**Background**

Contract sprayers and mid-sized grain farms need to treat crops where a tractor would flatten rows or sink. They want a battery-electric spraying drone that one person can drive to the field, set up and refill. We build light farm machines and plan 20,000 a year.

**Goals**

- Carry and spray 20 litres (20 kg).
- Hover with a full tank for 0.12 hours on one charge, drawing about 5.8 kW.
- Weigh no more than 32 kg with battery and empty tank.
- Spray up to 10 litres a minute, with drops adjustable from 50 to 500 µm, and report the liquid left.
- Sense obstacles ahead and behind, show the pilot the view ahead and below, and allow work at dusk.

**Constraints**

- Ready to fly: within 3 × 3 m. Packed on a pickup: within 1.1 × 0.9 m. Never taller than 850 mm.
- One person packs and unpacks it without tools. Battery and tank come out by hand.
- It uses our existing flight pack: 52.2 V, 15.5 Ah, 6.6 kg, 232 mm wide, 96 mm thick and 222 mm high, with contacts at its foot.
- The full tank must stay in place when a gust throws the machine down at minus 2 g.
- Crop chemicals, dust, sun and daily rinsing must not reach the electronics.
- Factory cost without the battery: at most 4,000 US dollars.
- Assembly is by hand on an ordinary line. Left and right should share production tools wherever possible.

The designer's answer:

**What has to be lifted**

The brief allows 32 kg plus 20 kg of liquid. My pieces add up to an estimated 36.4 kg, and the wires to 0.9 kg more, so I size for 57.3 kg, or 562 N. That is 140 N a rotor in a hover. For gusts and climbing I want nearly twice that: 257 N a rotor at 2,400 rpm, or 1.8 times the weight.

**Four rotors inside three metres**

Six rotors could survive a dead motor. But in a 3 m square they can be only about 1.0 m across, which gives 4.7 m² of disc. Four 1,270 mm rotors give 5.1 m² with two fewer motors, controllers and folds, so I take four. The price is that a lost motor means a lost aircraft. So the flight controller must hold it inside a flight fence, and people must be kept as far outside as it can travel while falling, still to be worked out.

The rotor circles span 2.70 by 2.58 m and pass each other fore and aft with about 45 mm to spare. The rear motors are canted 5 degrees. Each rotor's hand is chosen so that its drag yaws the aircraft the same way as its leaning thrust.

Ideal hover power is 4 × 140 N × 6.7 m/s = 3.8 kW. With rotors at 72% and drives at 90%, both assumed, the pack gives 5.8 kW.

**A tank through the frame**

A tank of this shape slung under the frame would lift the radar's top above 850 mm. So the tank drops through the frame, between two cross members and two side beams. The liquid's middle lies about 14 mm behind the middle of the rotors, so emptying hardly changes the trim. The battery slides in ahead of it.

The cross members are forged 6061-T6, because the folds load them anew on every flight and a die casting is less tough there. The dies ask for 3 degrees of draft; the beam seats and butt faces are then milled. Blanked 2 mm decks close them into boxes. The beams are sawn 30 × 60 × 2 mm box section.

The tank is blow-moulded HDPE with a 3 mm wall. It rests on three load cells, which report the liquid left. A strap would press on the cells too, so two sprung 10 mm pins stand in blind sockets in its flanks and touch nothing until it lifts. At minus 2 g each takes up to 260 N: 260 N × 15 mm / 98 mm³ = 40 MPa.

**Arms that fold and still carry 179 N m**

Full thrust on a rear arm bends its joint with 257 N × 0.696 m = 179 N m. A threaded collar would carry that, but needs several turns on each arm and leaves its thread open to grit. I use a fork on a 10 mm pin, with butting faces as the open stop. A sprung lever rides over centre on a set screw, which is adjusted until the lever draws the joint shut with 600 N. The lower ear and the hook share the load: about 2.8 kN × 49 mm and 1.8 kN × 22 mm. That split is an estimate to be tested.

The arm is a 40 × 1.5 mm tube. At the sleeve's mouth it sees 257 N × 610 mm / 1,683 mm³ = 93 MPa. It yields at about 275, but the rivet holes 10 mm inside the mouth can triple the stress beside them. Their fatigue life must be worked out, and the rivets moved to the tube's sides if it is too short. Carbon tubes would save about 0.6 kg over four arms; the cost aim decides for drawn 6061-T6. Turned over, one die-cast sleeve serves all four corners, and each tube is drilled for both hands.

**Lift motors and blades**

A hover needs about 7 N m at 1,770 rpm. The bought 100 × 28 mm stator and magnets give 8 N m continuously and 16 at peak, so the rotor is driven directly. Two 6002 bearings carry the shaft; 257 N is small beside their 5.6 kN rating. Base and bell are die-cast, with bearing seats and rotor faces turned afterwards.

The blades are moulded in 30% glass-filled nylon, again for cost. Each pulls outward with roughly 3 kN at 2,400 rpm, so its pivot bolt is held on both sides, by the hub and by a clamp plate. The blades fold by hand against washer friction.

**Drops from discs**

With pressure nozzles, flow and drop size change together. A spinning disc separates them, so one 62 mm disc hangs under each rear motor, in the downwash. At 5 L/min and 15,000 rpm, flinging the liquid takes 0.083 kg/s × 1,571 rad/s × (0.031 m)² = 0.13 N m. The motor gives 0.1 continuously, so the finest drops are not available at full flow. Each disc needs a heavier motor of 0.13 N m plus seal and air drag, to be measured, and the sprayer's fuses must grow with it.

Two pumps on the sump drive their impellers through magnetic couplings, which leaves no shaft seal in the pumps. At 5 L/min, 1 bar and an assumed 25% efficiency each needs 0.035 N m of its 0.1.

**Current in, spray out**

The pack's blade socket is rated for 200 A, and 400 A for 30 seconds. A hover takes about 111 A, and four arms at full power 352 A. AWG12 wires cross the folds in slack loops and run inside the tubes to a controller on each arm, where the downwash cools its finned lid. Boards are varnished and sit in gasketed boxes, and the looms leave through rubber seals. Hoses snap into clips behind the rear arms.

**Legs, eyes and covers**

Two bent 22 mm tube loops stand on four points, about 0.69 m long and 0.4 m wide. Their cross braces carry the lamp and the rear radar. The front radar, stereo camera and satellite antennas sit on a moulded ASA nose. The pilot's camera tilts on a servo rated at 0.06 N m; a 28 g camera 10 mm off balance needs 0.003.

**Building and servicing it**

Frame first, then legs, battery guides and power box. Arms are built aside with their motors and pinned on. Controller boards, decks and avionics follow, then the nose, the tank with its pumps, and the rotors. In service, with the battery out, one sealed plug, two push-in hoses and two latch knobs free the tank.

**Against the brief**

The model that follows still lacks the changes I ask for. The flight fence, heavier disc motors, ramp, arm straps, stiffer blades, the open sums on arms, tank latches and cost, the pack's current limits, and the buyer's answer on weight hold up its release.

- 20 litres: met; the tank's scale runs to 22.
- 32 kg: missed, at an estimated 37.3 kg. Aluminium and nylon chosen for cost are part of this. Carbon tubes would save only 0.6 of the 5.3 kg over. Will the buyer accept this weight?
- 0.12 hours at 5.8 kW: to be tested, with no margin in power. It uses 86% of the pack's 809 Wh, sprayer off.
- 10 L/min and 50 to 500 µm: missed, as not both extremes go together; the rest to be tested.
- Liquid left: met by the load cells; accuracy to be tested.
- Obstacle sensing, pilot's view and dusk work: equipment fitted, performance to be tested.
- 3 × 3 m: met, 2.70 × 2.58 m.
- Packed within 1.1 × 0.9 m: met, about 0.96 × 0.78 m.
- 850 mm: met, about 750 mm open or packed.
- Packing, battery and tank by hand: met as to tools. With the battery out, about 31 kg remain to be lifted onto the pickup, which is heavy for one person. A ramp with a hand winch must come with it, narrow enough to pass between the folded spray discs, which hang about 20 mm above the ground; loading nose first is to be tried. Pads hold the folded front arms, but the rear ones rest only by their weight. A rubber strap on each front leg must hold these.
- Existing pack: it fits, with 0.6 mm to spare in thickness. Whether it may give 111 A steadily and 352 A in bursts must be confirmed from its data.
- Tank at minus 2 g: not yet shown. Stainless pins yield at about 200 MPa, five times their 40, but the tank first rises about 2 mm and strikes them. That blow must be worked out for the pins and for the tank's wall, at an estimated 12 MPa without it, and then tested.
- Chemicals, dust, sun and rinsing: to be tested. The lift motors are open and rely on resin and bearing lips.
- Cost: not costed. Every piece has still to be priced against the 4,000 dollars. Aluminium tubes, moulded blades and shared tools serve it.
- Shared tools: met where shape allows. Blades, battery guides and brace clamps need two hands.
- Assembly by hand: the order is planned, but its times at 20,000 a year need a trial build.

The blades also need a spin test: I estimate flutter from about 2,700 rpm, only 12% above top speed. Aircraft practice asks for about 20%, so they must be stiffened, perhaps with dearer carbon-filled nylon, to stand 2,880 rpm.

design.py (build123d, millimetres) builds the pieces and their assembly, and ends with product, the parts list, where each made piece names the folder of its shop programs. Its other words: bodies: what moves as one, the first standing still; joins: how the copies of a body hold; joints: a tree, each at 0 in the pose drawn; stops: copies that meet at the end of a range; springs: their two ends; order: each copy with the way it comes from, and how far; show: about six seconds of the product at work; bends: pressed aside as the other moves; carries: the load of its use; yearly: how many are made in a year; spec: the ratings, loads, sizes and flows of such a product; drives: what moves each axis; tools: tool points with their payload; balances: it walks, flies, swims or balances; harnesses: wires and cables with their ends, holds and runs, cut to length. Part 1 of 5:

FILE: design.py
"""Agricultural spraying quadcopter, 20 litres. X is its left, Y its tail, Z up; it stands on its landing loops."""
import math
from functools import cache

from build123d import *


YEARLY = 20000
SIDES = (1, -1)  # left, right
CLEAR = {3: 3.4, 4: 4.5, 5: 5.5, 6: 6.6, 8: 8.4, 16: 16.5}
DOWEL_GRIP = 0.02  # holes for m6 dowels are reamed so much under size
FLOOR_R = 1.2  # where a moulded wall meets its floor
PITCH = {2: 0.4, 3: 0.5, 4: 0.7, 5: 0.8, 6: 1, 8: 1.25, 10: 1, 16: 1.5, 20: 1.5}

# Cross members, forged. Their own Y points outboard, the arms butt on them at Y = 0, and the dies part at Z = 0.
FRAME_TILT = 10
CROSS_AT = {"front": (0, -335, 495), "rear": (0, 231, 354)}
CROSS_HALF = 22
CROSS_WALL, CROSS_FLOOR, CROSS_FILLET, FORGE_DRAFT = 5.5, 4, 3, 3
CROSS_INBOARD = -100
CROSS_OUTBOARD = {"front": 40, "rear": 4}
CROSS_STOCK = 2
CROSS_CUTTER = 16
WING_Y = -44
BEAM_SEAT_WALL, WING_ROOT_WALL, BUTT_WALL = 15, 11, 9
BUTT_X = 180
CABLE_WINDOW = 24
FLOOR_WINDOW = {"front": (0, -72, 150, 34), "rear": (0, -72, 172, 34)}  # centre, width, length
DECK_T = 2
DECK_TOP = CROSS_HALF + DECK_T
DECK_SCREWS = {"front": [(30, 27), (30, -42), (120, -46), (148, -34), (176, -32), (160, 19)],  # the half at +X; the deck closes each wing to a box
               "rear": [(40, -10), (98, -86), (120, -46), (148, -34), (180, -29), (157, 15)]}
TIE_POSTS = {end: [(s * x, y) for s in SIDES] for end, x, y in (("front", -38, -8), ("rear", 52, -28))}
TIE_POST_H = 20
DECK_WINDOW = (0, -72, 26)  # centre, diameter

# Side beams
BEAM_X = 128
BEAM_W, BEAM_H, BEAM_WALL, BEAM_R = 30, 60, 2, 2.5
CRUSH_D = {4: 8, 6: 11, 8: 14, 16: 20}  # each sleeve passes one wall and clamps the other to its seat
CRUSH_PLAY = {4: 0.2, 6: 0.2, 8: 0.2, 16: 0.3}  # in the wall that it passes
BEAM_END = -53
BEAM_END_Z = {"front": 8, "rear": -6}
BEAM_BOLTS = [(-88, -9), (-88, 11), (-64, -13), (-64, 13)]
BEAM_BOLT_TAP = {"front": 17.5, "rear": 20}
SADDLE_YS, SADDLE_W, SADDLE_T = (-86, 45), 10, 2.4
LOOM_D, LOOM_X, HOSE_X = 10, -12, 13  # under the beam, from its middle

# Arms and folds. A fold's own X runs out along the arm, its Z along the pin, and the latch lies on +Y.
SWEEP = {"front": 31, "rear": 41}
ARM_LENGTH = {"front": 611, "rear": 696}
FOLD = {"front": 117, "rear": 128}
MOTOR_CANT = {"front": 0, "rear": 5}
TUBE_D, TUBE_WALL, TUBE_PAST = 40, 1.5, 56
PIVOT = (0, -37)
PIN_D, BUSH_D, BUSH_LENGTH = 10, 12, 12
KNUCKLE_D, FOLD_STOP = 25, (28, 8)
EAR_R, EAR_IN, EAR_OUT = 14, 23.3, 30
EAR_BLEND_R, WEB_SLOPE_X, WEB_SLOPE = 40, 42, 20  # each ear blends into a web that runs out into the barrel
SLEEVE_D, SLEEVE_BORE, SLEEVE_LENGTH, SLEEVE_FLANGE, SLEEVE_DRAFT = 48, 40.2, 86, 6, 0.8
RIVET_D, RIVET_HEAD, RIVET_GRIP = 4.8, 9.5, 5
RIVETS = [(58, 1), (76, -1)]  # along the sleeve, and above or below; they set the motor's cant and back up the glue
LIP_Y, LIP_T, LIP_ROOT = 45.5, 9, 34
LATCH_PIVOT, LATCH_PIN_D = (22, 40), 5
LATCH_HALF, LATCH_LUG, LATCH_TRAVEL, LATCH_BACK = 7, 12, 17, 58
HOOK_ROOT_R, EYE_ROOT_R = 3, 6  # the lever's inside corners
HOOK_X, HOOK_Y = -10.5, 37  # the hook's face and tip; it rides over dead centre on the strike's edge and lies flat on its point
STRIKE_LENGTH = 10  # a set screw in the lip, turned out until the latch draws the arm shut with 600 N
SPRING_X, SPRING_Y = 42, 22.7
SPRING_D, SPRING_WIRE, SPRING_COILS, SPRING_FREE, SPRING_FITTED = 9.5, 1.2, 7, 26, 22
SENSOR_X, SENSOR_SIZE, LATCH_MAGNET = -15, (6, 10), (4, 3)  # the magnet lies in the hook, so only a shut latch is sensed
HOSE_D, HOSE_DROP, HOSE_TURN = 12, 29, 55  # it runs behind the rear arms
HOSE_CLIPS = (-500, -300, -114)
HOSE_CLIP_W, HOSE_CLIP_T, HOSE_CLIP_GRIP, HOSE_CLIP_MOUTH = 14, 1.6, 0.6, 42  # sprung jaws, so much under size, open by this angle to each side

# Motor mounts and motors. Z runs up the motor from the tube's axis, X out along the arm.
MOUNT_X, MOUNT_HALF, MOUNT_TOP, MOUNT_GAP = (-42, 38), 33, 42, 0.5
CAP_FLOOR, CAP_SKIRT = -29, -35
MOTOR_SCREWS, MOTOR_SCREW_SEAT = [(x, y) for x in (-26, 26) for y in (-19.5, 19.5)], 35  # four M6 on a 65 circle, from inside the mount
SADDLE_RIBS, SADDLE_RIB_W = (-15.5, 15.5), 6  # they bear on the tube beside the end walls
MOUNT_SCREWS = [(x, y) for x in SADDLE_RIBS for y in (-26.5, 26.5)]  # M4 at 2.5 N m close the clamp
PEG_X, PEG_D = -30, 6
GUARD_X, GUARD_LENGTH = MOUNT_X[1] + 0.5, 24
GUARD_SCREW, GUARD_SEAT = 10, TUBE_D / 2 + 2.6  # from its rim, and under the tube's axis
BASE_D, BASE_T = 118, 4
BEARING_BORE, BEARING_D, BEARING_W = 15, 32, 9  # 6002, sealed on both sides
BEARING_SEAT, FLOATING_SEAT = BEARING_D - 0.02, BEARING_D + 0.01  # N7 below, where the lift is taken; H6 above
WAVE_WASHER_H = 1.5  # 3 when free; it lifts the upper bearing with 100 N
BASE_TOP = 78
STATOR_D, STATOR_BORE, STATOR_Z, STATOR_H, STATOR_SLOTS = 100, 56, 52, 28, 36
AIR_GAP, POLES = 0.5, 42
RING_D, RING_BORE, RING_Z = 116, 111, (51.5, 84.5)
RING_FLANGE, RING_FLANGE_T, BELL_SCREW_R, BELL_SCREW_COUNT = 101, 4, 53.5, 8
BELL_D, BELL_TOP, BELL_T, BELL_FINS, BELL_STEP = 138, 91, 3, 24, 82.5
FACING = 0.5  # stock on cast faces that are machined
SHAFT_SEAT, SHAFT_HEAD, SHAFT_THREAD, SHAFT_END, THRUST_WASHER_T = 16, (20, 3), 12, 24, 2
STATOR_PIN_AT, STATOR_PIN_D, STATOR_PIN_LENGTH = (32.5, 0), 4, 12  # carries the stator's torque
LEAD_AT = (-66, 0, 47)

# Rotors
ROTOR_D = 1270
BLADE_PIVOT = 36
BLADE_FOLD = 110
HUB_SEAT, HUB_PLATE = 116, 6
HUB_BLOCK = (30, 40)
HUB_SCREWS = [(x, y) for x in (-9.5, 9.5) for y in (-14.5, 14.5)]
ROOT_D, ROOT_T, WASHER_T, CLAMP_T = 31, 12, 1.6, 3
BLADE_Z = HUB_SEAT + WASHER_T + ROOT_T / 2
BLADE_SPRING_H = 2.2  # two disc springs under the clamp, 2.5 high when free, keep the pivot's friction with 600 N
BLADE_SHOULDER = 30  # ISO 7379; the nut is tightened on its end
CLAMP_Z = HUB_SEAT + 3 * WASHER_T + ROOT_T + BLADE_SPRING_H
BLADE_NUT_SEAT = CLAMP_Z + CLAMP_T - BLADE_SHOULDER
CLAMP_OUTLINE = [(-51, -13, 11), (-15, -22, 20), (15, -22, 20), (51, -13, 11), (51, 13, 11), (15, 22, 20), (-15, 22, 20), (-51, 13, 11)]
BLADE_LAND = 0.8
BLADE_ROWS = [  # from the pivot, leading edge, trailing edge, thickness, pitch angle, camber, rise; thick enough not to flutter below 2,700 rpm when moist
    (4, 13.5, -13.5, 9, 0, 0, 0), (24, 13.5, -13.5, 9, 0, 0, 0), (46, 14, -15, 8.5, 3, 0.2, 0.5), (74, 20, -32, 6.5, 13, 1.8, 1.5),
    (110, 26, -50, 6.6, 17, 3.4, 3.5), (165, 27, -51, 6.5, 16, 3.6, 7), (240, 25, -46, 6.3, 13.5, 3.2, 12), (330, 21, -39, 5.9, 11, 2.7, 18),
    (420, 17, -32, 5.2, 9, 2.1, 24), (500, 13, -26, 4.2, 8, 1.6, 30), (560, 8, -22, 3, 7, 1.1, 34), (ROTOR_D / 2 - BLADE_PIVOT, -4, -19, 1.8, 6.5, 0.4, 37)]
ROTOR_ANGLE = (24, 14, -30, 29)  # front left, front right, rear left, rear right, from the arm
ROTOR_HAND = (-1, 1, 1, -1)  # 1 turns anticlockwise, seen from above; each rotor's drag yaws the aircraft the same way as its leaning thrust

# Speed controllers, about their own middle on the tube's axis
ESC_X = -192
ESC_SIZE = (126, 62)
ESC_HOOD, ESC_HOOD_W, ESC_HOOD_TOP = 74, 32, 61  # where the phase leads leave
ESC_FLOOR, ESC_RIM, ESC_LID, ESC_FIN = 22, 42, 57, 62
ESC_SCREWS = [(x, y) for x in (-54, 54) for y in (-25.5, 25.5)]
ESC_BOARD, ESC_BOARD_WINGS, ESC_BOARD_Z = (114, 40), (95, 54), 38
ESC_BOARD_SCREWS = [(x, y) for x in (-41, 42) for y in (-22.5, 22.5)]
ESC_GASKET_T, ESC_GASKET_FITTED = 1, 0.85
PHASE_SEAL_X, PHASE_SEAL_SIZE, PHASE_SEAL_BORE = 69.5, (24, 17), 11
ESC_INLET_X, ESC_INLET_D = -44, 20
ESC_PAD = (20, 0, 34, 34)  # centre, length, width
STRAP_W, STRAP_T, STRAP_EAR = 12, 3, 5
SUPPLY_HOLES = [(ESC_INLET_X + 1, s * 3.7, 3.5) for s in SIDES]
SIGNAL_HOLES = [(ESC_INLET_X - 5, y, 0.8) for y in (-3.9, -1.3, 1.3, 3.9)]
PHASE_HOLES = [(47, y, 3.5) for y in (9.6, 0, -9.6)]

# Electrics
BOARD_T, BOARD_R = 1.6, 2
PACK_VOLTS = 52.2  # 58.8 when full
ARM_AMPS, ARM_PEAK_AMPS, PHASE_AMPS = 36, 88, 49
PUMP_AMPS, DISC_AMPS, SPRAY_AMPS = 2.1, 3.5, 11.5  # at the rated torque and top speed
SEAL_T = 3  # rubber cable seals; a knife cut to the bore lets them over the loom, which is blocked inside with sealant
BUS = ["+12V", "GND", "CANH", "CANL"]
MOTOR_BUS = ["MOTOR_H", "MOTOR_L"]
NOSE_LINK = ["+12V_NOSE", "GND", "+12V_FRONT", "GND", "+12V_FLIGHT", "GND", *BUS[2:], *MOTOR_BUS, *(f"THROTTLE{n}" for n in range(1, 5))]

# Landing gear
LEG_D, LEG_WALL, LEG_BEND = 22, 1.5, 50
LEG_TOP = {"front": (150, -15), "rear": (157, -21.5)}  # on the cross members' undersides
LEG_LEAN, LEG_SPLAY = 24, 7
SKID_Z, SKID_RISE = 74, 33
SOCKET_D, SOCKET_LENGTH, SOCKET_FLOOR, SOCKET_FLANGE, SOCKET_SCREW, SOCKET_BOLT = 32, 70, 12, 6, 22, 52
BRACE_D, BRACE_WALL, BRACE_END, BRACE_BOLT = 16, 1.5, 15, 27
BRACE_Z = {"front": 290, "rear": 188}
BRACE_ANGLE = 6.1
CLAMP_BOLTS = [(BRACE_BOLT, 0), (17, 15), (17, -15)]
CLAMP_SEAT = 11
HANGER_W, HANGER_DROP, HANGER_LUG, HANGER_SLIT, TAB_T = 12, 18.5, 3, 1.5, 3
HANGER_SEAT = HANGER_LUG + HANGER_SLIT / 2  # what it carries lies outside the lugs, so that the bolt can draw the slit shut
LAMP_HANGERS, RADAR_HANGERS = (-18, 18), (-55, 45)
LAMP_SIZE, LAMP_Z, LAMP_FACE, LAMP_FINS = (54, 42, 40), -45.5, 22, 8  # wide, deep and high

# Nose, in the front cross member's frame: rounded blocks, each by a point on every facet of its right half and the way that faces
HOOD_FACETS = [
    ((0, 0, 104), (0, 1, 40)), ((120, -30, 96), (1, 0, 5)), ((163, -30, 70), (3, 0, 5)), ((146, 65, 55), (3, 7, 15)),  # roof
    ((170, -30, 42), (4, 0, 1)), ((170, 0, 40), (30, 0, 1)), ((162, -98, 24), (36, -5, 1)), ((146, 65, 55), (9, 3, 4)),  # side
    ((146, 65, 55), (25, 15, 1)), ((146, 65, 55), (7, 20, 1)), ((144, 67, -7), (4, 9, -11)), ((0, 40, -44), (0, 1, -3)),  # cheek
    ((0, -100, 24), (0, -20, 1)), ((0, -98, 62), (0, -1, 1))]  # back
PROW_FACETS = [
    ((0, 73, 96), (0, 3, 8)), ((0, 135, 53), (0, 1, 1)), ((0, 135, 53), (0, 9, -1)), ((0, 127, -16), (0, 1, -2)),  # keel
    ((97, 82, 59), (8, 3, 10)), ((35, 135, 53), (39, 46, 1)), ((88, 92, -8), (13, 10, -17)),  # flank
    ((0, 20, 108), (0, -1, 10)), ((0, -35, 60), (0, -20, 1)), ((110, 0, 0), (20, 0, 1))]  # where it runs into the hood
SHOULDER_FACETS = [
    ((0, 0, 35), (0, 0, 1)), ((0, 20, 35), (0, 1, 4)), ((150, 61, 0), (9, 30, 1)), ((182, 51, 0), (26, 15, 1)), ((194, 0, 24), (30, 1, 1)),
    ((190, -14, 24), (10, -25, 1)), ((0, 40, -21.5), (0, 1, -30)), ((142, 63, -12), (-3, 2, -1)), ((100, 0, 0), (-1, 0, 0))]
CHIN_BACK, COVER_FOOT, GATE_FLAT = 16, -28.6, 14
CHIN_FACETS = [((0, CHIN_BACK, -22), (0, -3, -2)), ((156, 30, -22), (6, 1, -3))]  # they close the blocks under the cross member
BROW_FACETS = [((0, 135, 37), (0, -1, -1)), ((35, 135, 50), (-7, -1, 6)), ((36, 135, 0), (-8, -1, 0))]  # the hollow under the right brow
NOSE_WALL, NOSE_R, NOSE_GAP, SHUT_OFF = 2.5, 5, 0.4, 2
SEAM_Y, SEAM_KNEE, SEAM_TOP, CHIN_SEAM = 41, 30, (128, 160), [(102, -26.5), (112, -90)]  # seen from the side
NOSE_GROOVE = (-56, 1, 0.4)
ARM_WAY = [(-24, 31), (19, 31), (48, 14), (51, 9.3), (73, 8)]  # across the fold and half high: the shoulders' opening for sleeve and latch
CHIN_ROOF, CAMERA_BAY, CHIN_NOTCH = -30, (56, 50), (53, 18, 72)  # the bay's width and back; each notch's place, width and back
SHELL_SCREWS = [(s * x, y) for s in SIDES for x, y in ((98, -72), (104, 24))]
COVER_SCREWS = [(s * 103, 2) for s in SIDES]
CHIN_SCREWS = [(s * 84, 31) for s in SIDES]
WELL_D = 9
RADAR_AT = (0, -375, 604)
RADAR_D, RADAR_BASE, RADOME_H, RADOME_WALL = 86, 21, 122, 2
RADAR_SCREW_R, RADAR_SCREWS, RADAR_INLET = 28, 3, 18
PLATFORM_HALF = 54
REAR_RADAR_X, REAR_RADAR_DROP = -75, 58
STEADY_AT, STEADY_FOOT, STEADY_WEB = (23, 136), 8, 6  # it holds the rear radome's far end
STEREO_AT, STEREO_SIZE, STEREO_SCREW_X = (0, -424, 592), (150, 22, 23), 45
RTK_AT = (138, -325, 602)
RTK_CAP = (34, 31)
AVIONICS_AT, AVIONICS_LIFT = (0, 8), 8  # the flight controller is a sealed module on four gel dampers
AVIONICS_SIZE, AVIONICS_RIM, AVIONICS_FLOOR, AVIONICS_LID = (116, 114), 19, 2, 2
AVIONICS_EARS, AVIONICS_EAR_T = [(x, y) for x in (-64, 64) for y in (-21, 21)], 3
AVIONICS_LID_SCREWS, AVIONICS_LOBE = [(x, y) for x in (-52, 52) for y in (-51, 51)], 13
AVIONICS_BOARD, AVIONICS_BOARD_Z = (104, 74), 7
AVIONICS_SCREWS = [(x, y) for x in (-46, 46) for y in (-17, 17)]
AVIONICS_SEAL_SIZE, AVIONICS_SEAL_AT = (50, 16), {"Sensor": (0, 53), "Link": (18, -53)}
AVIONICS_BORES = {"Sensor": [(-18, 2.4), (0, 2), (18, 2.4)], "Link": [(-18, 4.4), (18, 3)]}  # along the seal, and size
AVIONICS_VENT = (0, -45)  # a membrane lets the barometer breathe
RADIO_AT, RADIO_SIZE, RADIO_SCREW = (90, -21), (36, 56, 18), 33
LINK_ANTENNAS, LINK_LENGTH = [(s * 106, 30) for s in SIDES], 85
CAMERA_AT, CAMERA_D, CAMERA_W, LENS_D, LENS_REACH = (0, 78, -54), 26, 22, 14, 16.5
SERVO_D, SERVO_FACE, SERVO_SCREWS = 24, 24, [(s * 8, 0) for s in SIDES]
POD_TOP, POD_WALL, POD_DRAFT = CHIN_ROOF - CAMERA_AT[2], 2, 0.55  # the camera's housing, about the tilt axis
POD_SIDE = [(-27, POD_TOP + 5), (-12.5, -15.5, 14), (13, -15.5, 14), (19.3, 12, 5), (19.8, POD_TOP + 5)]
POD_WINDOW = (-9, 10)  # its back and its top
POD_SCREWS, POD_INLET, POD_INLET_D = [(s * 17, -18) for s in SIDES], (0, -13), 12

# Battery bay and power box
BATTERY_SIZE, BATTERY_AT = (232, 96, 222), (0, -180, 366)
GUIDE_T, GUIDE_RAIL, GUIDE_TOP = 3.5, 20, 562
GUIDE_BOLTS = (-212, -148)
CLIP_AT, CLIP_W, CRADLE_TOP, CLIP_BOLTS = -180, 30, 556, [(-8, 537), (8, 537)]
CRADLE_R, CRADLE_JAW = TUBE_D / 2 + 3.7, 14
CRADLE_PAD = (10, 8, 4)  # two rubber pads pinch the folded front arm
BATTERY_LATCH_AT, BATTERY_LATCH_STROKE = (-146, 530), 6  # in the left guide
BOX_AT, BOX_SIZE, BOX_DEPTH, BOX_WALL = (0, -238, 421), (249, 98), 42, 2.5  # its own Z points forward and its Y up
BOX_BOLTS = [(-34, 16), (34, 16)]  # height and depth on each side
BOX_PORT = (4, 44)  # height and width of the guides' openings for the rear looms
BOX_SEAL_SIZE, BOX_SEAL_FOOT, BOX_SEAL_BACK = (20, 39), 3, 3.8  # they stand in grooves of the walls, under the lid's gasket
BOX_SEALS = {"Arm": (14, 10), "Tank": (28, 6.5), "Lead": (19, 4.4)}  # height and size of the bore
BOX_GLANDS = {"Arm": [(34.5, 90), (-34.5, 90), (BOX_PORT[0], 0), (BOX_PORT[0], 180)], "Tank": [(0, 270)], "Lead": [(0, 90), (34.5, 270)]}  # along the wall, and the way it faces
LID_SCREWS = [(x, y) for x in (-108, -58, 58, 108) for y in (-42, 42)]
BOX_BOARD_Z = 10
POWER_BOARD, POST_SLOT = (226, 74), (7, 17)  # the slot parts the two battery posts
SPRAY_BOARD, SPRAY_LIFT = (150, 56), 15
HEAD_SOCKET_Y, HEAD_SOCKET_PEGS = 14, (69.75, 3.85)  # Micro-Fit 3.0
STACK_SCREWS = [(x, y) for x in (-51, 51) for y in (-18, 22)]
POWER_BOARD_SCREWS = [(x, y) for x in (-106, 106) for y in (-28, 31)]
POST_X, POST_Y, POST_WASHER_T, SOCKET_SCREW_X = 14, -27, 1.2, 32
POST_BUSH_D, POST_FLANGE, POST_PROUD = 8.3, 1.5, 0.2  # soldered in; the post's screw clamps the bush, not the laminate

# Tank: four rounded blocks, each by the facets of its left half
TANK_WALL, TANK_R, TANK_FILLET = 3, 18, 5
TANK_TOP, TANK_SHOULDER, SUMP_FACE = 622, 496, -88
TANK_BLOCKS = [
    [((165, 0, 0), (1, 0, 0)), ((0, -124, 0), (1, -40, 0)), ((0, 247, 0), (1, 40, 0)), ((0, 0, TANK_TOP), (1, 0, 40)), ((143, 0, TANK_SHOULDER), (1, 0, -50)),
     ((165, 0, 582), (8, 0, 7)), ((0, 247, 590), (0.2, 5, 8)), ((0, 247, 520), (0.2, 5, -9)), ((165, 212, 0), (1, 1, 0)), ((165, -102, 0), (1, -1, 0)),
     ((0, -124, 602), (0.2, -6, 6))],
    [((119, 0, 0), (1, 0, 0)), ((0, -117, 0), (1, -40, 0)), ((0, 118, 0), (1, 40, 0)), ((0, 0, 560), (0, 0, 1)), ((0, 0, 221), (1, 0, -20)),
     ((0, 118, 296), (0.2, 5, -6)), ((119, 0, 280), (3, 0, -1)), ((119, -92, 0), (1, -1, 0))],
    [((88, 0, 0), (1, 0, 0)), ((0, 40, 0), (0, -1, 0)), ((0, 182, 0), (1, 40, 0)), ((0, 0, 540), (0, 0, 1)), ((0, 153, 380.85), (1, 7, -40))],
    [((48, 0, 220), (12, 0, -1)), ((0, SUMP_FACE, 0), (1, -50, 0)), ((0, 62, 220), (0.3, 10, -2)), ((0, 0, 290), (0, 0, 1)), ((0, SUMP_FACE, 105), (0.3, 3.6, -10))]]
TANK_PANEL = (85, 544, 170, 52, 5)  # centre, length, height and depth of the sunk side panels
TANK_TICKS = [(119, 20, z) for z in (301, 340, 378, 411, 443)] + [(165, -22, z) for z in (522, 539, 557)]  # flank, place and height: 4 to 12 and 18 to 22 litres
TANK_FOOT = (62, 12, 516, 0.9)  # length, height, level and relief of the ribs over each load cell; on the flat flank, where a blown wall fills them
NECK_Y, NECK_D, NECK_TOP = 85, 96, 652
NECK_LEAD, THREAD_H, THREAD_DROP, THREAD_ARC, CAP_TURN, LUG_W = 8, 2, 13, 50, 70, 10  # two starts, each ending in a stop for the cap's lug
CAP_D, CAP_H, CAP_WALL, GASKET_T, STRAINER_WALL, VENT_AT = 106, 26.5, 3, 3, 1.5, (0, -28)
GASKET_BORE, GASKET_FITTED = NECK_D - 8, 0.7 * GASKET_T  # one on each side of the strainer's flange
TANK_PORT, GROMMET_LIP = 16, 1.5
CELL_D, CELL_H = 28, 16
CELL_Y, REAR_CELL = -66, (0, -72)
BEAD_X, BEAD_SPREAD, BEAD_RISE = 139, 21.7, 2  # two tapered beads under each shoulder straddle its load cell and locate the tank
BEAD_R, BEAD_LENGTH, BEAD_TAPER, BEAD_FILLET = 10, 42, 12, 2
LEVEL_Z = 200

# Tank latches: an indexing plunger through each side beam. Its pin stands free in a socket of the tank's flank, so that only the load cells bear the tank until it lifts.
TANK_LATCH_AT = (25, 392)  # abreast of the full tank's centre of mass
TANK_LATCH_THREAD, TANK_LATCH_NOSE, TANK_LATCH_PIN_D, TANK_LATCH_STROKE = 16, 36, 10, 15
TANK_LATCH_COLLAR, TANK_LATCH_KNOB, TANK_LATCH_NUT = (22, 8), (31, 22), (22, 5)  # across and high
TANK_SOCKET_D, TANK_SOCKET_DEPTH, TANK_SOCKET_DRAFT, TANK_SOCKET_FILLET = 20, 16, 2, 4
TANK_SOCKET_RISE = 2.5  # above the pin, so that the full tank has room to settle

# Pumps. A pump's own Z runs out along its shaft from the tee's end
PUMP_AT = (0, -128, 144)
TEE_HALF, TEE_D, TEE_BORE = 16, 28, 20
FILTER_D, FILTER_SEAT, FILTER_THREAD, FILTER_SCREEN = 18, -36, 20, (44, 112)  # it reaches through the tee into the sump, and its plug drains the tank
FILTER_CAP = (36, 22)
PUMP_SCREWS, PUMP_FLANGE = [(x, y) for x in (-28, 28) for y in (-28, 28)], 71
CASING_D, CASING_BORE, CASING_H, OUTLET_Z, OUTLET_END = 64, 56, 20, 10, 54
SEAL_CORD, SEAL_GROOVE = 2, (1.6, 2.7)
MAGNET_Z = (25.5, 37.5)
CAN_D, CAN_BORE, CAN_END, CUP_FLANGE = 27, 24, 44, 3
IMPELLER_DISC_D, IMPELLER_Z, IMPELLER_VANES, SPINDLE_D = 32, 14, 6, 4
VANE_TIP, VANE_Z = [(22.8, -6.5), (22.8, -4.2)], (4, 19)  # vanes on both faces of a small disc balance the pressures and spare the spindle's collar
HOUSING_D, HOUSING_END, HOUSING_RIBS, CARRIER_SCREW_Z = 70, 60, 8, 51.5
PUMP_MOTOR_SIZE, DRIVER_BOX, DRIVER_DROP = (64, 14), (40, 74, 30), 9
SPINDLE_COLLAR = (7.3, 8.8)
UNION_LEG, UNION_SOCKET = 28, 18.5
SMALL_MOTOR = (36, 30, 5, 12.5)  # diameter, length, shaft, screw radius
SMALL_MOTOR_SCREWS = [(0, s * SMALL_MOTOR[3]) for s in SIDES]
METER_AT, METER_SIZE, METER_SCREWS = (0, -220, 339), (96, 36, 34), [(-46, -41), (46, -41)]

# Atomizers, down the rear motors' axes
STALK_ROWS = [(17, CAP_FLOOR), (18, -96), (21.5, -112), (22.5, -172)]
STALK_WALL, STALK_TOP, STALK_SCREW, STALK_TURN = 2.5, 5, 10, 35
FEED_D, FEED_TOP, FEED_BOTTOM, FEED_PORT, NOZZLE_END = 48, -162, -187, -179.5, -197
DISC_D, DISC_Z, DISC_RIBS = 62, -210, 18
DISC_PEG_D, DISC_PEGS = 2.4, (27.5, 3, 5.5)  # radius, count and angle; they centre the two layers for welding
VALVE_X, VALVE_Z, VALVE_LENGTH, VALVE_LEAD_Z, ELBOW = 46, -84, 46, -104, (22, 26)


# ---------------------------------------------------------------- features

CUT = Mode.SUBTRACT
UP = (Align.CENTER, Align.CENTER, Align.MIN)
HERE = Location()
ALONG_X = Plane.YZ.location  # sketch in Y and Z
ALONG_Y = Plane.ZX.location  # sketch in Z and X
FLIP = Rot(180, 0, 0)


def sin(angle):
    return math.sin(math.radians(angle))


def cos(angle):
    return math.cos(math.radians(angle))


def tan(angle):
    return math.tan(math.radians(angle))


def point(frame, *xyz):
    return (frame * Pos(*xyz)).position


def way(frame, *xyz):
    return (point(frame, *xyz) - frame.position).normalized()


def toward(at, direction):
    return Plane(Vector(at), z_dir=Vector(direction)).location


def rect(w, h, x=0, y=0):
    return [(x - w / 2, y - h / 2), (x + w / 2, y - h / 2), (x + w / 2, y + h / 2), (x - w / 2, y + h / 2)]


def ring_of(r, count, start=0):
    return [(r * cos(start + 360 * k / count), r * sin(start + 360 * k / count)) for k in range(count)]


def both_halves(half):
    return half + [(-x, *rest) for x, *rest in reversed(half)]


def outline(corners, r=0, inset=0):
    """A closed wire through corners (x, y) or (x, y, radius), moved inward by inset."""
    spots = [Vector(c[0], c[1]) for c in corners]
    sense = math.copysign(1, sum(a.cross(b).Z for a, b in zip(spots, spots[1:] + spots[:1])))
    turns = []
    for k, here in enumerate(spots):
        come, go = (here - spots[k - 1]).normalized(), (spots[(k + 1) % len(spots)] - here).normalized()
        bend = math.atan2(come.cross(go).Z, come.dot(go))
        here += Vector(0, 0, sense).cross(come + go).normalized() * (inset / math.cos(bend / 2))
        radius = corners[k][2] if len(corners[k]) > 2 else r
        radius = radius and max(radius - inset * math.copysign(1, bend * sense), 0.2)
        reach = radius * math.tan(abs(bend) / 2)
        turns.append([here - come * reach, here + (go - come).normalized() * (radius / math.cos(bend / 2) - radius), here + go * reach] if radius else [here])
    edges = []
    for turn, following in zip(turns, turns[1:] + turns[:1]):
        edges += [Edge.make_three_point_arc(*turn)] if len(turn) > 1 else []
        edges.append(Edge.make_line(turn[-1], following[0]))
    return Wire(edges)


def tapered(corners, r, z0, z1, draft=1, inset=0):
    """The outline drawn from z0 to z1, narrowing by the draft."""
    foot = Pos(0, 0, z0) * outline(corners, r, inset)
    if not draft:
        return Solid.extrude(Face(foot), (0, 0, z1 - z0))
    return Solid.make_loft([foot, Pos(0, 0, z1) * outline(corners, r, inset + abs(z1 - z0) * tan(draft))], ruled=True)


def spun(profile):
    """The profile (radius, z) revolved about Z."""
    return Solid.revolve(Plane.XZ * Face(outline(profile)), 360, Axis.Z)


def cone(d, z0, z1, draft=1):
    return spun([(0, z0), (d / 2, z0), (d / 2 - abs(z1 - z0) * tan(draft), z1), (0, z1)])


def beyond(at, facing, size=2000):
    """All that lies on the far side of a plane."""
    return toward(at, facing) * Pos(-size / 2, -size / 2) * Solid.make_box(size, size, size)


def faceted(facets, inset=0, sides=SIDES):
    """The convex body behind the facets and their mirror images, each moved inward by inset."""
    body = Pos(-400, -400, -100) * Solid.make_box(800, 800, 800)
    for (x, y, z), (u, v, w) in facets:
        for side in sides if u else (1,):
            facing = Vector(side * u, v, w).normalized()
            body = body.cut(beyond(Vector(side * x, y, z) - facing * inset, facing, 4000)).solid()
    return body


def rounded_block(facets, r, inset=0, sides=SIDES):
    return faceted(facets, r, sides).offset_3d([], r - inset, kind=Kind.ARC)


def pad(corners, r, z0, z1, draft=1, inset=0, at=HERE, mode=Mode.ADD):
    add(at * tapered(corners, r, z0, z1, draft, inset), mode=mode)


def pocket(corners, r, mouth, floor, draft=1, inset=0, at=HERE):
    pad(corners, r, mouth, floor, draft, inset, at, CUT)


def round_pocket(corners, r, mouth, floor, draft=1, inset=0, at=HERE):
    """A pocket with a fillet round its floor."""
    room = tapered(corners, r, mouth, floor, draft, inset)
    add(at * room.fillet(FLOOR_R, room.edges().filter_by_position(Axis.Z, floor - 0.1, floor + 0.1)), mode=CUT)


def boss(d, z0, z1, spots=((0, 0),), draft=1, at=HERE, mode=Mode.ADD):
    add([at * Pos(x, y) * cone(d, z0, z1, draft) for x, y in spots], mode=mode)


def rod(d, z0, z1, spots=((0, 0),), at=HERE):
    boss(d, z0, z1, spots, 0, at)


def hole(d, z0, z1, spots=((0, 0),), draft=0, at=HERE):
    """A hole that is d across at z0 and opens by the draft toward z1."""
    boss(d, z0, z1, spots, -draft, at, CUT)


def turned(profile, at=HERE, mode=Mode.ADD):
    add(at * spun(profile), mode=mode)


def drilled(at, along, d, depth, ream=False):
    return {"at": list(at), "along": list(along), "depth": depth, **({"d": round(d - 0.2, 1), "ream": d} if ream else {"d": d})}


def tapped(at, along, m, depth):
    return {**drilled(at, along, round(m - PITCH[m], 1), depth + 3 * PITCH[m]), "tap": m, "tap_depth": depth, "pitch": PITCH[m]}


def drill(holes):
    """Drilled, reamed and tapped holes, each with the drill's point."""
    tools = []
    for h in holes:
        r, depth = h["d"] / 2, h["depth"]
        wide, deep = h.get("tap", h.get("ream", 0)) / 2, h.get("tap_depth", depth - 0.5)
        mouth = [(wide, -1), (wide, deep), (r, deep)] if wide else [(r, -1)]
        tools.append(toward(h["at"], h["along"]) * spun([(0, -1), *mouth, (r, depth), (0, depth + r / tan(59))]))
    add(tools, mode=CUT)


def plate(corners, r, t, holes):
    """A flat blank with round holes (x, y, diameter)."""
    pad(corners, r, 0, t, 0)
    add([Pos(x, y) * cone(d, 0, t, 0) for x, y, d in holes], mode=CUT)


# ---------------------------------------------------------------- skeleton

ENDS = ("front", "rear")
CROSS = {end: Pos(*CROSS_AT[end]) * Rot(FRAME_TILT, 0, 0) * Rot(0, 0, 180 * (end == "front")) for end in ENDS}
NOSE = CROSS["front"]
IN_NOSE = NOSE.inverse()
ARMS = [(end, side) for end in ENDS for side in SIDES]
ARM_NAMES = [f"{end} {'left' if side > 0 else 'right'}" for end, side in ARMS]


def seat(end, hand=1):
    """A fold's frame on its cross member. The other hand is the same frame turned over."""
    return Rot(0, 180 * (hand < 0), 0) * Pos(BUTT_X, 0, 0) * Rot(0, 0, SWEEP[end])


def on_seat(end, x, y):
    return tuple(point(seat(end), x, y))[:2]


def hand_of(end, side):
    return -side if end == "front" else side


def upright(at, out):
    """A frame with X along out and Z as near to upright as that allows."""
    return Plane(at, x_dir=out, z_dir=Vector(0, 0, 1) - out * out.Z).location


FOLDS = [CROSS[end] * seat(end, hand_of(end, side)) for end, side in ARMS]
PINS = [fold * Pos(*PIVOT) * Rot(180 * (hand_of(*arm) < 0), 0, 0) for fold, arm in zip(FOLDS, ARMS)]
MOTORS = [upright(point(fold, ARM_LENGTH[end], 0), way(fold, 1, 0)) * Rot(side * MOTOR_CANT[end], 0, 0) for fold, (end, side) in zip(FOLDS, ARMS)]
ROTORS = [motor * Rot(0, 0, angle) for motor, angle in zip(MOTORS, ROTOR_ANGLE)]
BLADES = [rotor * Rot(0, 0, turn) * Pos(BLADE_PIVOT, 0) for rotor in ROTORS for turn in (0, 180)]
ESCS = [motor * Pos(ESC_X, 0) for motor in MOTORS]
ATOMIZERS = [motor * Rot(0, 0, side * STALK_TURN) for motor, side in zip(MOTORS[2:], SIDES)]
PUMPS = [Pos(*PUMP_AT) * Rot(0, 0, 90 - 90 * side) * ALONG_X * Pos(0, 0, TEE_HALF) for side in SIDES]
BOX = Pos(*BOX_AT) * Rot(90, 0, 0)

BEAM_FROM, BEAM_TO = (point(CROSS[end], 0, BEAM_END, BEAM_END_Z[end]) for end in ENDS)
BEAM_LENGTH = (BEAM_TO - BEAM_FROM).length
BEAM_SLOPE = math.degrees(math.asin((BEAM_FROM.Z - BEAM_TO.Z) / BEAM_LENGTH))
BEAM_MITRE = BEAM_SLOPE + FRAME_TILT
BEAM = Pos(BEAM_FROM) * Rot(-BEAM_SLOPE, 0, 0)
BEAM_MID, BEAM_OUT = BEAM_X + BEAM_W / 2, BEAM_X + BEAM_W


def beam_z(y, above=0):
    """The height at y of a line that runs so far above the beams' axis."""
    return BEAM_FROM.Z - (y - BEAM_FROM.Y) * tan(BEAM_SLOPE) + above / cos(BEAM_SLOPE)


def at_height(start, heading, z):
    return start + heading * ((z - start.Z) / heading.Z)


LEG_START = {end: point(CROSS[end], hand_of(end, 1) * x, y, -CROSS_HALF) for end, (x, y) in LEG_TOP.items()}
LOOP_NORMAL = (LEG_START["rear"] - LEG_START["front"]).cross(Vector(-sin(LEG_SPLAY), 0, cos(LEG_SPLAY))).normalized()
SKID_WAY = Vector(0, 0, 1).cross(LOOP_NORMAL).normalized()


def leg_way(end):
    """Down the left leg. All four legs lean by the same angle from their cross members, so one socket serves."""
    down = way(NOSE, 0, 0, -1)
    flat = down - LOOP_NORMAL * down.dot(LOOP_NORMAL)
    swing = math.degrees(math.acos(cos(LEG_LEAN) / flat.length))
    return flat.normalized().rotate(Axis((0, 0, 0), LOOP_NORMAL), -swing if end == "front" else swing)


def loop_corners(end):
    """Top, foot and knee of the left loop at one end. The foot's bend just touches the floor."""
    down, inward = leg_way(end), SKID_WAY * (1 if end == "front" else -1)
    lift = LOOP_NORMAL.cross(SKID_WAY)
    rise = inward * cos(SKID_RISE) + lift * sin(SKID_RISE)
    to_centre = (rise - down).normalized() * (LEG_BEND / cos(down.get_angle(rise) / 2))
    foot = at_height(LEG_START[end], down, LEG_D / 2 + LEG_BEND * lift.Z - to_centre.Z)
    return [LEG_START[end] + down * SOCKET_FLOOR, foot, at_height(foot, rise, SKID_Z)]


def sided(v, side):
    return Vector(side * v.X, v.Y, v.Z)


def socket_frame(end, side):
    """Z runs down the leg, and the flange's normal leans toward -X."""
    down, normal = sided(leg_way(end), side), way(NOSE, 0, 0, -1)
    return Plane(sided(LEG_START[end], side), x_dir=down * normal.dot(down) - normal, z_dir=down).location


def clamp_frame(end, side):
    """X runs along the brace, and the leg lies in the XY plane."""
    inward = Vector(-side, 0, 0)
    return Plane(sided(BRACE_AT[end], side), x_dir=inward, z_dir=sided(leg_way(end), side).cross(inward)).location


LOOPS = [Plane(sided(LEG_START["front"], side), x_dir=sided(SKID_WAY, side), z_dir=sided(LOOP_NORMAL, side) * side).location for side in SIDES]
LOOP_PATH = [point(LOOPS[0].inverse(), *corner) for corner in loop_corners("front") + loop_corners("rear")[::-1]]
BRACE_AT = {end: at_height(LEG_START[end], leg_way(end), BRACE_Z[end]) for end in ENDS}
BRACES = {end: Pos(0, at.Y, at.Z) for end, at in BRACE_AT.items()}
SOCKETS = [socket_frame(*arm) for arm in ARMS]
SOCKET_FACE = Rot(0, -LEG_LEAN, 0)
CLAMPS = [clamp_frame(*arm) for arm in ARMS]
FOLDED = FOLDS[0] * Pos(*PIVOT) * Rot(0, 0, -FOLD["front"]) * Pos(*PIVOT).inverse()
PARKED = FOLDED.position + way(FOLDED, 1, 0) * ((CLIP_AT - FOLDED.position.Y) / way(FOLDED, 1, 0).Y)


# ---------------------------------------------------------------- frame


def cross_outline(end):
    out = CROSS_OUTBOARD[end]
    brow = [(124, 18), (112, out + CROSS_STOCK)] if end == "front" else []
    return both_halves([(BEAM_X + CROSS_STOCK, CROSS_INBOARD, 5), (BEAM_X + CROSS_STOCK, WING_Y), (*on_seat(end, -0.3, PIVOT[1] - 8), 6), on_seat(end, -0.3, -10),
                        on_seat(end, CROSS_STOCK, 8), (*on_seat(end, CROSS_STOCK, LIP_Y), 3), (*on_seat(end, -LIP_T, LIP_Y), 3), (*on_seat(end, -LIP_T, LIP_ROOT), 2),
                        on_seat(end, -32, LIP_ROOT), *brow])


def cross_hollow(end):
    """The rim of the pocket. Lobes of the wall take the screws of the deck and of the nose's three shells."""
    near, far, side = CROSS_INBOARD + CROSS_WALL, CROSS_OUTBOARD[end] - CROSS_WALL + 1, BEAM_X - BEAM_SEAT_WALL
    wing = [(side, WING_Y + WING_ROOT_WALL, 12), on_seat(end, -BUTT_WALL, -21), on_seat(end, -BUTT_WALL, 14), on_seat(end, -17, LIP_ROOT - 7)]
    if end == "front":
        return both_halves([(92, near), (92, -61, 8), (side, -57), *wing, on_seat(end, -37, LIP_ROOT - 7), (98, 18), (77, 25, 5), (77, far), (35, far), (35, 22, 4), (25, 22, 4), (25, far)])
    return both_halves([(93, near), (93, -81, 4), (side, -78), *wing, (136, far), (45, far), (45, -15, 4), (35, -15, 4), (35, far)])


def cross_passes(end):
    """Where the end mill runs to true the beam seats, the butt faces and the cover's seat: from, to, and the tip's height."""
    r, through = CROSS_CUTTER / 2, -CROSS_HALF - 0.5
    half = [("beam seat", (BEAM_X + r, WING_Y - r - 0.5), (BEAM_X + r, CROSS_INBOARD - 10), through),
            ("butt face", on_seat(end, r, LIP_Y + 10), on_seat(end, r, -CABLE_WINDOW / 2), through)]
    passes = half + [(name, (-b[0], b[1]), (-a[0], a[1]), z) for name, a, b, z in half]
    return passes + [("cover seat", (-122, CROSS_OUTBOARD[end] + r), (122, CROSS_OUTBOARD[end] + r), through)] * (end == "front")


def knuckles(end):
    x, y = on_seat(end, *PIVOT)
    return [(side * x, y) for side in SIDES]


def leg_screws(end):
    return [tuple(point(CROSS[end].inverse() * socket * SOCKET_FACE, 0, s * SOCKET_SCREW))[:2] for socket, arm in zip(SOCKETS, ARMS) if arm[0] == end for s in SIDES]


def floor_screws(end):
    """The leg screws that end in the pocket; the others end in the wall."""
    return [(x, y) for x, y in leg_screws(end) if abs(x) < LEG_TOP[end][0]]


def deck_screws(end):
    return both_halves(DECK_SCREWS[end]) + SHELL_SCREWS * (end == "front")


def cross_top_holes(end):
    down = (0, 0, -1)
    return ([drilled((x, y, CROSS_HALF), down, BUSH_D, 2 * CROSS_HALF + 2, ream=True) for x, y in knuckles(end)]
            + [tapped((x, y, CROSS_HALF), down, 4, 11) for x, y in deck_screws(end)])


def cross_jig_holes(end):
    holes = [tapped((s * BEAM_X, y, z), (-s, 0, 0), 8, BEAM_BOLT_TAP[end]) for s in SIDES for y, z in BEAM_BOLTS]
    holes += [tapped((x, y, -CROSS_HALF), (0, 0, 1), 6, 14) for x, y in leg_screws(end)]
    for at in (seat(end, s) for s in SIDES):
        inward = way(at, -1, 0)
        holes += [drilled(at.position, inward, CABLE_WINDOW, BUTT_WALL + 4), tapped(point(at, 0, LATCH_PIVOT[1]), inward, 5, LIP_T + 2),
                  drilled(point(at, SENSOR_X, LIP_ROOT), way(at, 0, -1), SENSOR_SIZE[0] + 0.1, 16)]
    holes += [drilled((x, y, -CROSS_HALF), (0, 0, 1), CLEAR[3], CROSS_FLOOR + 1) for x, y in TIE_POSTS[end]]
    if end == "front":
        holes += [tapped((x, CROSS_OUTBOARD[end], z), (0, -1, 0), 4, 14.5) for x, z in COVER_SCREWS]
        holes += [tapped((x, y, -CROSS_HALF), (0, 0, 1), 4, 14) for x, y in CHIN_SCREWS]
        holes += [tapped((x, y, -CROSS_HALF), (0, 0, 1), 6, 9) for x, y in LINK_ANTENNAS]
    return holes


@cache
def cross_member(end, forged=False):
    top, floor = CROSS_HALF, CROSS_FLOOR - CROSS_HALF
    with BuildPart() as hollow:
        pad(cross_hollow(end), 6, top, floor, FORGE_DRAFT)
        fillet(hollow.edges().group_by(Axis.Z)[0], CROSS_FILLET)
    with BuildPart() as member:
        for z in (top, -top):
            pad(cross_outline(end), 8, 0, z, FORGE_DRAFT)
            boss(KNUCKLE_D, 0, z, knuckles(end), FORGE_DRAFT)
            for side in SIDES:  # the folded arm's stop
                folded = seat(end, side) * Pos(*PIVOT) * Rot(0, 0, SLEEVE_DRAFT - FOLD[end])
                pad(rect(*FOLD_STOP, FOLD_STOP[0] / 2 + 1, -PIVOT[1] - (SLEEVE_D + FOLD_STOP[1]) / 2), 2.5, 0, z / 2, FORGE_DRAFT, at=folded)
        add(hollow.part, mode=CUT)
        for x, y in leg_screws(end) if end == "front" else floor_screws(end):
            pad(rect(16, y - WING_Y, x, (y + WING_Y) / 2 + 8), 6, floor - 1, -10, 8)
        if end == "front":
            boss(14, floor - 1, top, both_halves(DECK_SCREWS[end][1:2]), FORGE_DRAFT)
        x, y, wide, long = FLOOR_WINDOW[end]
        pocket(rect(wide, long, x, y), 12, floor + 0.5, -top - 1, 5)
        if not forged:
            for _, a, b, z in cross_passes(end):
                with BuildSketch(Plane.XY.offset(z)):
                    SlotCenterPoint(((a[0] + b[0]) / 2, (a[1] + b[1]) / 2), b, CROSS_CUTTER)
                extrude(amount=50, mode=CUT)
            drill(cross_top_holes(end) + cross_jig_holes(end))
    return member.part


def make_front_cross_member(forged=False):
    return cross_member("front", forged)


def make_rear_cross_member(forged=False):
    return cross_member("rear", forged)

def deck_outline(end):
    brow = [(123, 20), (114, CROSS_OUTBOARD[end] - 1)] if end == "front" else []
    return both_halves([(BEAM_X - 1, CROSS_INBOARD + 1), (BEAM_X - 1, WING_Y + 1), (knuckles(end)[0][0] - 17, WING_Y + 3), on_seat(end, -12, -25),
                        on_seat(end, -1, -21), on_seat(end, -1, LIP_ROOT - 1), on_seat(end, -32, LIP_ROOT - 1), *brow])


AVIONICS_POSTS = [(AVIONICS_AT[0] + x, AVIONICS_AT[1] + y) for x, y in AVIONICS_EARS]
RADIO_SCREWS = [(RADIO_AT[0], RADIO_AT[1] + s * RADIO_SCREW) for s in SIDES]


def deck_holes(end):
    holes = [(x, y, CLEAR[4]) for x, y in deck_screws(end)]
    if end == "rear":
        return holes + [(*REAR_CELL, 6.4)]
    return holes + [DECK_WINDOW] + [(x, y, 4.2) for x, y in AVIONICS_POSTS] + [(x, y, 5.4) for x, y in RADIO_SCREWS]


@cache
def deck(end):
    with BuildPart() as lid:
        plate(deck_outline(end), 4, DECK_T, deck_holes(end))
    return lid.part


def make_front_deck():
    return deck("front")


def make_rear_deck():
    return deck("rear")


FRAME_BOLTS = [point(CROSS[end], 0, y, z) for end in ENDS for y, z in BEAM_BOLTS]
BAY_BOLTS = [Vector(0, y, beam_z(y)) for y in GUIDE_BOLTS]
CELL_SEAT = Pos(0, CELL_Y, beam_z(CELL_Y, BEAM_H / 2)) * Rot(-BEAM_SLOPE, 0, 0)
SEAT_BOLTS = [(0, -22), (0, 21)]
UNDER_BEAM = [Pos(0, y, beam_z(y, -BEAM_H / 2)) * Rot(-BEAM_SLOPE, 0, 0) for y in SADDLE_YS]
THROUGH_BEAM = {8: FRAME_BOLTS, 6: BAY_BOLTS, TANK_LATCH_THREAD: [Vector(0, *TANK_LATCH_AT)]}


def beam_holes(side):
    """Each sleeve comes in through the outer wall or the floor; the wall beyond it has only the bolt's hole."""
    ways = [(m, point(BEAM.inverse(), side * BEAM_W / 2, at.Y, at.Z), (-side, 0, 0), BEAM_W) for m, bolts in THROUGH_BEAM.items() for at in bolts]
    ways += [(4, point(BEAM.inverse() * CELL_SEAT, *spot, -BEAM_H), (0, 0, 1), BEAM_H) for spot in SEAT_BOLTS]
    return ([drilled(at, along, d, depth) for m, at, along, through in ways for d, depth in ((CLEAR[m], through + 1), (CRUSH_D[m] + CRUSH_PLAY[m], BEAM_WALL + 1))]
            + [drilled((BEAM.inverse() * at).position, (0, 0, 1), 2.8, BEAM_WALL + 1) for at in UNDER_BEAM])


@cache
def side_beam(side):
    with BuildPart() as beam:
        with BuildSketch(Plane.XZ.offset(BEAM_H)):
            RectangleRounded(BEAM_W, BEAM_H, BEAM_R)
            RectangleRounded(BEAM_W - 2 * BEAM_WALL, BEAM_H - 2 * BEAM_WALL, BEAM_R - BEAM_WALL, mode=CUT)
        extrude(amount=-BEAM_LENGTH - 2 * BEAM_H)
        mitre = (0, cos(BEAM_MITRE), sin(BEAM_MITRE))
        split(bisect_by=Plane((0, 0, 0), z_dir=mitre))
        split(bisect_by=Plane((0, BEAM_LENGTH, 0), z_dir=mitre), keep=Keep.BOTTOM)
        drill(beam_holes(side))
    return beam.part


def make_left_side_beam():
    return side_beam(1)


def make_right_side_beam():
    return side_beam(-1)


SADDLE_HOLE = [drilled((0, 0, -SADDLE_T), (0, 0, 1), 3.8, SADDLE_T + 1)]


@cache
def make_cable_saddle(moulded=False):
    """Holds the loom and the hose against the beam's underside."""
    ways, side = ((LOOM_X, LOOM_D / 2), (HOSE_X, HOSE_D / 2)), Plane.XZ.location
    loop = lambda x, r, top, low: [(x - r, top), (x - r, low, r - 0.1), (x + r, low, r - 0.1), (x + r, top)]
    with BuildPart() as saddle:
        for s in SIDES:
            pad(rect(HOSE_X - LOOM_X, SADDLE_T, 0, -SADDLE_T / 2), 0, 0, s * SADDLE_W / 2, 0.6, at=side)
            for x, r in ways:
                pad(loop(x, r + SADDLE_T, 0, -2 * r - SADDLE_T), 0, 0, s * SADDLE_W / 2, 0.6, at=side)
        for s in SIDES:
            for x, r in ways:
                pocket(loop(x, r, 1, -2 * r), 0, 0, s * SADDLE_W / 2, -0.6, at=side)
        if not moulded:
            drill(SADDLE_HOLE)
    return saddle.part


# ---------------------------------------------------------------- arms


def sleeve_holes():
    return ([drilled((*PIVOT, EAR_OUT), (0, 0, -1), PIN_D, 2 * EAR_OUT + 2, ream=True),
             drilled((*LATCH_PIVOT, LATCH_LUG), (0, 0, -1), LATCH_PIN_D - DOWEL_GRIP, 2 * LATCH_LUG + 2, ream=True),
             drilled((SPRING_X, SPRING_Y + 3, 0), (0, -1, 0), SPRING_D + 0.5, 3)]
            + [drilled((x, 0, s * SLEEVE_D / 2), (0, 0, -s), RIVET_D + 0.1, 6) for x, s in RIVETS])


@cache
def make_root_sleeve(cast=False):
    pin = PIVOT[1]
    ear_plan = [(0, pin + EAR_R), (-EAR_R, pin + EAR_R, EAR_R - 0.1), (-EAR_R, pin - EAR_R, EAR_R - 0.1), (9, pin - EAR_R, EAR_R - 0.1),
                (38, -16.5, EAR_BLEND_R), (58, -16), (58, -11), (0, -9.9)]
    with BuildPart() as fork:
        pad(ear_plan, 0, EAR_IN - 1, EAR_OUT + 1, 0)
        for s in SIDES:  # draft, both ways from the parting
            split(bisect_by=Plane((0, 0, EAR_IN), z_dir=(s * sin(1), 0, cos(1))))
        pad(rect(8, 20, -14.1, 22), 0, 1, SLEEVE_LENGTH - 1, at=ALONG_X)  # web under the ear
        for s in SIDES:
            split(bisect_by=Plane((0, 0, EAR_OUT), z_dir=(s * sin(1), 0, -cos(1))))
        split(bisect_by=Plane((WEB_SLOPE_X, 0, EAR_OUT), z_dir=(-sin(WEB_SLOPE), 0, -cos(WEB_SLOPE))))
    with BuildPart() as sleeve:
        pad([(-23.5, -EAR_OUT, 1), (18, -EAR_OUT), (LIP_Y, -14), (LIP_Y, 14), (18, EAR_OUT), (-23.5, EAR_OUT, 1)], 6, 0, SLEEVE_FLANGE, 1.5, at=ALONG_X)
        boss(SLEEVE_D, 0, SLEEVE_LENGTH, draft=SLEEVE_DRAFT, at=ALONG_X)
        add([fork.part, fork.part.mirror(Plane.XY)])
        for s in SIDES:
            pad(rect(32, 4.8, 31, s * (LATCH_LUG - 2.2)), 1.2, 0, LATCH_PIVOT[0] + 7, at=ALONG_X)  # latch lugs
        pad(rect(9, 21, 21.5, 0), 2.4, 1, SPRING_X + 8, at=ALONG_X)  # spring seat
        hole(36.8, SLEEVE_FLANGE + 0.5, SLEEVE_LENGTH, draft=1, at=ALONG_X)
        hole(32, 0, SLEEVE_FLANGE + 1, draft=4, at=ALONG_X)
        if not cast:
            hole(SLEEVE_BORE, SLEEVE_FLANGE, SLEEVE_LENGTH, at=ALONG_X)
            hole(SLEEVE_BORE, SLEEVE_LENGTH - 0.5, SLEEVE_LENGTH + 0.5, draft=45, at=ALONG_X)
            drill(sleeve_holes())
    return sleeve.part


LEVER_UNDER = LATCH_PIVOT[1] + 2


def lever_holes():
    return [drilled((*LATCH_PIVOT, LATCH_HALF), (0, 0, -1), LATCH_PIN_D + 0.1, 2 * LATCH_HALF + 2, ream=True),
            drilled((SPRING_X, LEVER_UNDER, 0), (0, 1, 0), SPRING_D + 0.5, SPRING_Y + SPRING_FITTED - LEVER_UNDER),
            drilled((SENSOR_X, HOOK_Y, 0), (0, 1, 0), LATCH_MAGNET[0] + 0.1, LATCH_MAGNET[1] + 0.2)]


@cache
def make_latch_lever(cast=False):
    under = LEVER_UNDER
    plan = [(HOOK_X, LIP_Y, HOOK_ROOT_R), (HOOK_X, HOOK_Y, 0.8), (-19, HOOK_Y, 1.5), (-28, 47, 2), (-22, LATCH_BACK, 4), (20, LATCH_BACK, 8), (48, 49, 8), (62, 49, 8), (85, 47.5, 2),
            (85, under, 2), (32, under, 3), (26, 34.5, 4), (16.5, 34.5, 5), (16.5, LIP_Y + 1, EYE_ROOT_R), (-0.2, LIP_Y + 1, HOOK_ROOT_R), (-2, LIP_Y, 1)]
    with BuildPart() as lever:
        for s in SIDES:
            pad(plan, 0, 0, s * LATCH_HALF, 1.5)
            hole(3.8, 0, s * LATCH_HALF, [LATCH_PIVOT], 3)
            hole(4.6, s * 1.5, s * LATCH_HALF, [(31, 47.5), (22.5, 49), (-18, 47.5)], 3)
            pocket(rect(27, 3, 1.5, LATCH_BACK - 5), 1.4, s * LATCH_HALF, s * 3, 3)
        if not cast:
            drill(lever_holes())
    return lever.part


@cache
def make_latch_spring():
    with BuildPart() as spring:
        Cylinder(SPRING_D / 2, SPRING_FITTED, align=UP)
        Cylinder(SPRING_D / 2 - SPRING_WIRE, SPRING_FITTED, align=UP, mode=CUT)
    return spring.part


def tube_holes(end):
    """It has the rivet holes of both hands, so that one tube serves left and right."""
    r = TUBE_D / 2
    holes = [drilled((PEG_X, 0, -r), (0, 0, 1), PEG_D, 4), drilled((ESC_X + ESC_INLET_X, 0, r), (0, 0, -1), ESC_INLET_D, 8),
             drilled((GUARD_X + GUARD_SCREW, 0, -r), (0, 0, 1), 2.8, 3)]
    for root in (motor.inverse() * fold for motor, fold, arm in zip(MOTORS, FOLDS, ARMS) if arm[0] == end):
        holes += [drilled(point(root, x, 0, s * r), way(root, 0, 0, -s), RIVET_D + 0.1, 4) for x, s in RIVETS]
    return holes + [drilled((0, 0, -r), (0, 0, 1), 12, 5)] * (end == "rear")


@cache
def arm_tube(end):
    with BuildPart() as tube:
        with BuildSketch(Plane.YZ.offset(TUBE_PAST)):
            Circle(TUBE_D / 2)
            Circle(TUBE_D / 2 - TUBE_WALL, mode=CUT)
        extrude(amount=SLEEVE_FLANGE - ARM_LENGTH[end] - TUBE_PAST)
        drill(tube_holes(end))
    return tube.part


def make_front_arm_tube():
    return arm_tube("front")


def make_rear_arm_tube():
    return arm_tube("rear")


@cache
def make_hose_clip():
    """Two open rings, back to back: one snaps over the arm, and the hose is pushed into the other."""
    rings = [(TUBE_D - HOSE_CLIP_GRIP, HERE), (HOSE_D - HOSE_CLIP_GRIP, Pos(0, -HOSE_DROP) * Rot(0, 0, 180))]
    lips = lambda r: [(s * r * sin(HOSE_CLIP_MOUTH), r * cos(HOSE_CLIP_MOUTH)) for s in SIDES]
    with BuildPart() as clip:
        pad(rect(3, HOSE_DROP, 0, -HOSE_DROP / 2), 0, 0, HOSE_CLIP_W / 2, 0.6)
        for bore, at in rings:
            boss(bore + 2 * HOSE_CLIP_T, 0, HOSE_CLIP_W / 2, draft=0.6, at=at)
            hole(bore, 0, HOSE_CLIP_W / 2, draft=0.6, at=at)
            pocket([(0, 0), *lips(2 * bore)], 0, 0, HOSE_CLIP_W / 2, 0, at=at)
            boss(3, 0, HOSE_CLIP_W / 2, lips(bore / 2 + 1.4), 0.6, at)  # round lips lead it on
        mirror(about=Plane.XY)
    return clip.part


MOUNT_PLAN = rect(MOUNT_X[1] - MOUNT_X[0], 2 * MOUNT_HALF, sum(MOUNT_X) / 2)


def saddle_half(back, split_at):
    """One half of the motor's clamp: a cored and ribbed box from its flat back to the split, with the tube's seat."""
    floor = back + math.copysign(3, split_at - back)
    pad(MOUNT_PLAN, 8, back, split_at)
    pocket(MOUNT_PLAN, 8, split_at, floor, 1.5, 3)
    for x, y in MOUNT_SCREWS:  # lobes of the side walls
        tip, wall = y - math.copysign(5.2, y), math.copysign(MOUNT_HALF - 1, y)
        pad([(x - 5.2, tip, 2), (x + 5.2, tip, 2), (x + 5.2, wall), (x - 5.2, wall)], 0, back, split_at)
    for x in SADDLE_RIBS:
        pad(rect(SADDLE_RIB_W, 2 * MOUNT_SCREWS[1][1], x), 0, back, split_at)
    for x in (-8, 8):
        for s in SIDES:
            pad(rect(4, 4.6, x, s * MOUNT_HALF), 1.4, back, split_at + math.copysign(4, back))  # outside ribs
    hole(TUBE_D, -60, 60, at=ALONG_X)


MOUNT_CORES = [Pos(x, y) * cone(5.8, MOUNT_TOP + 1, MOUNT_TOP - 16, 2.5) for x, y in MOUNT_SCREWS]


def mount_holes():
    return [tapped((x, y, MOUNT_GAP), (0, 0, 1), 4, 12) for x, y in MOUNT_SCREWS]


@cache
def make_motor_mount(cast=False):
    with BuildPart() as mount:
        saddle_half(MOUNT_TOP, MOUNT_GAP)
        boss(12.6, MOUNT_TOP - 1, MOTOR_SCREW_SEAT, MOTOR_SCREWS, 3)
        hole(CLEAR[6], MOUNT_TOP, MOTOR_SCREW_SEAT, MOTOR_SCREWS, 2)
        hole(23, MOUNT_TOP, MOUNT_TOP - 4, draft=5)
        hole(2.4, MOUNT_GAP + 8, MOUNT_GAP, MOUNT_SCREWS, 2.5)
        add(MOUNT_CORES, mode=CUT)
        if not cast:
            drill(mount_holes())
    return mount.part
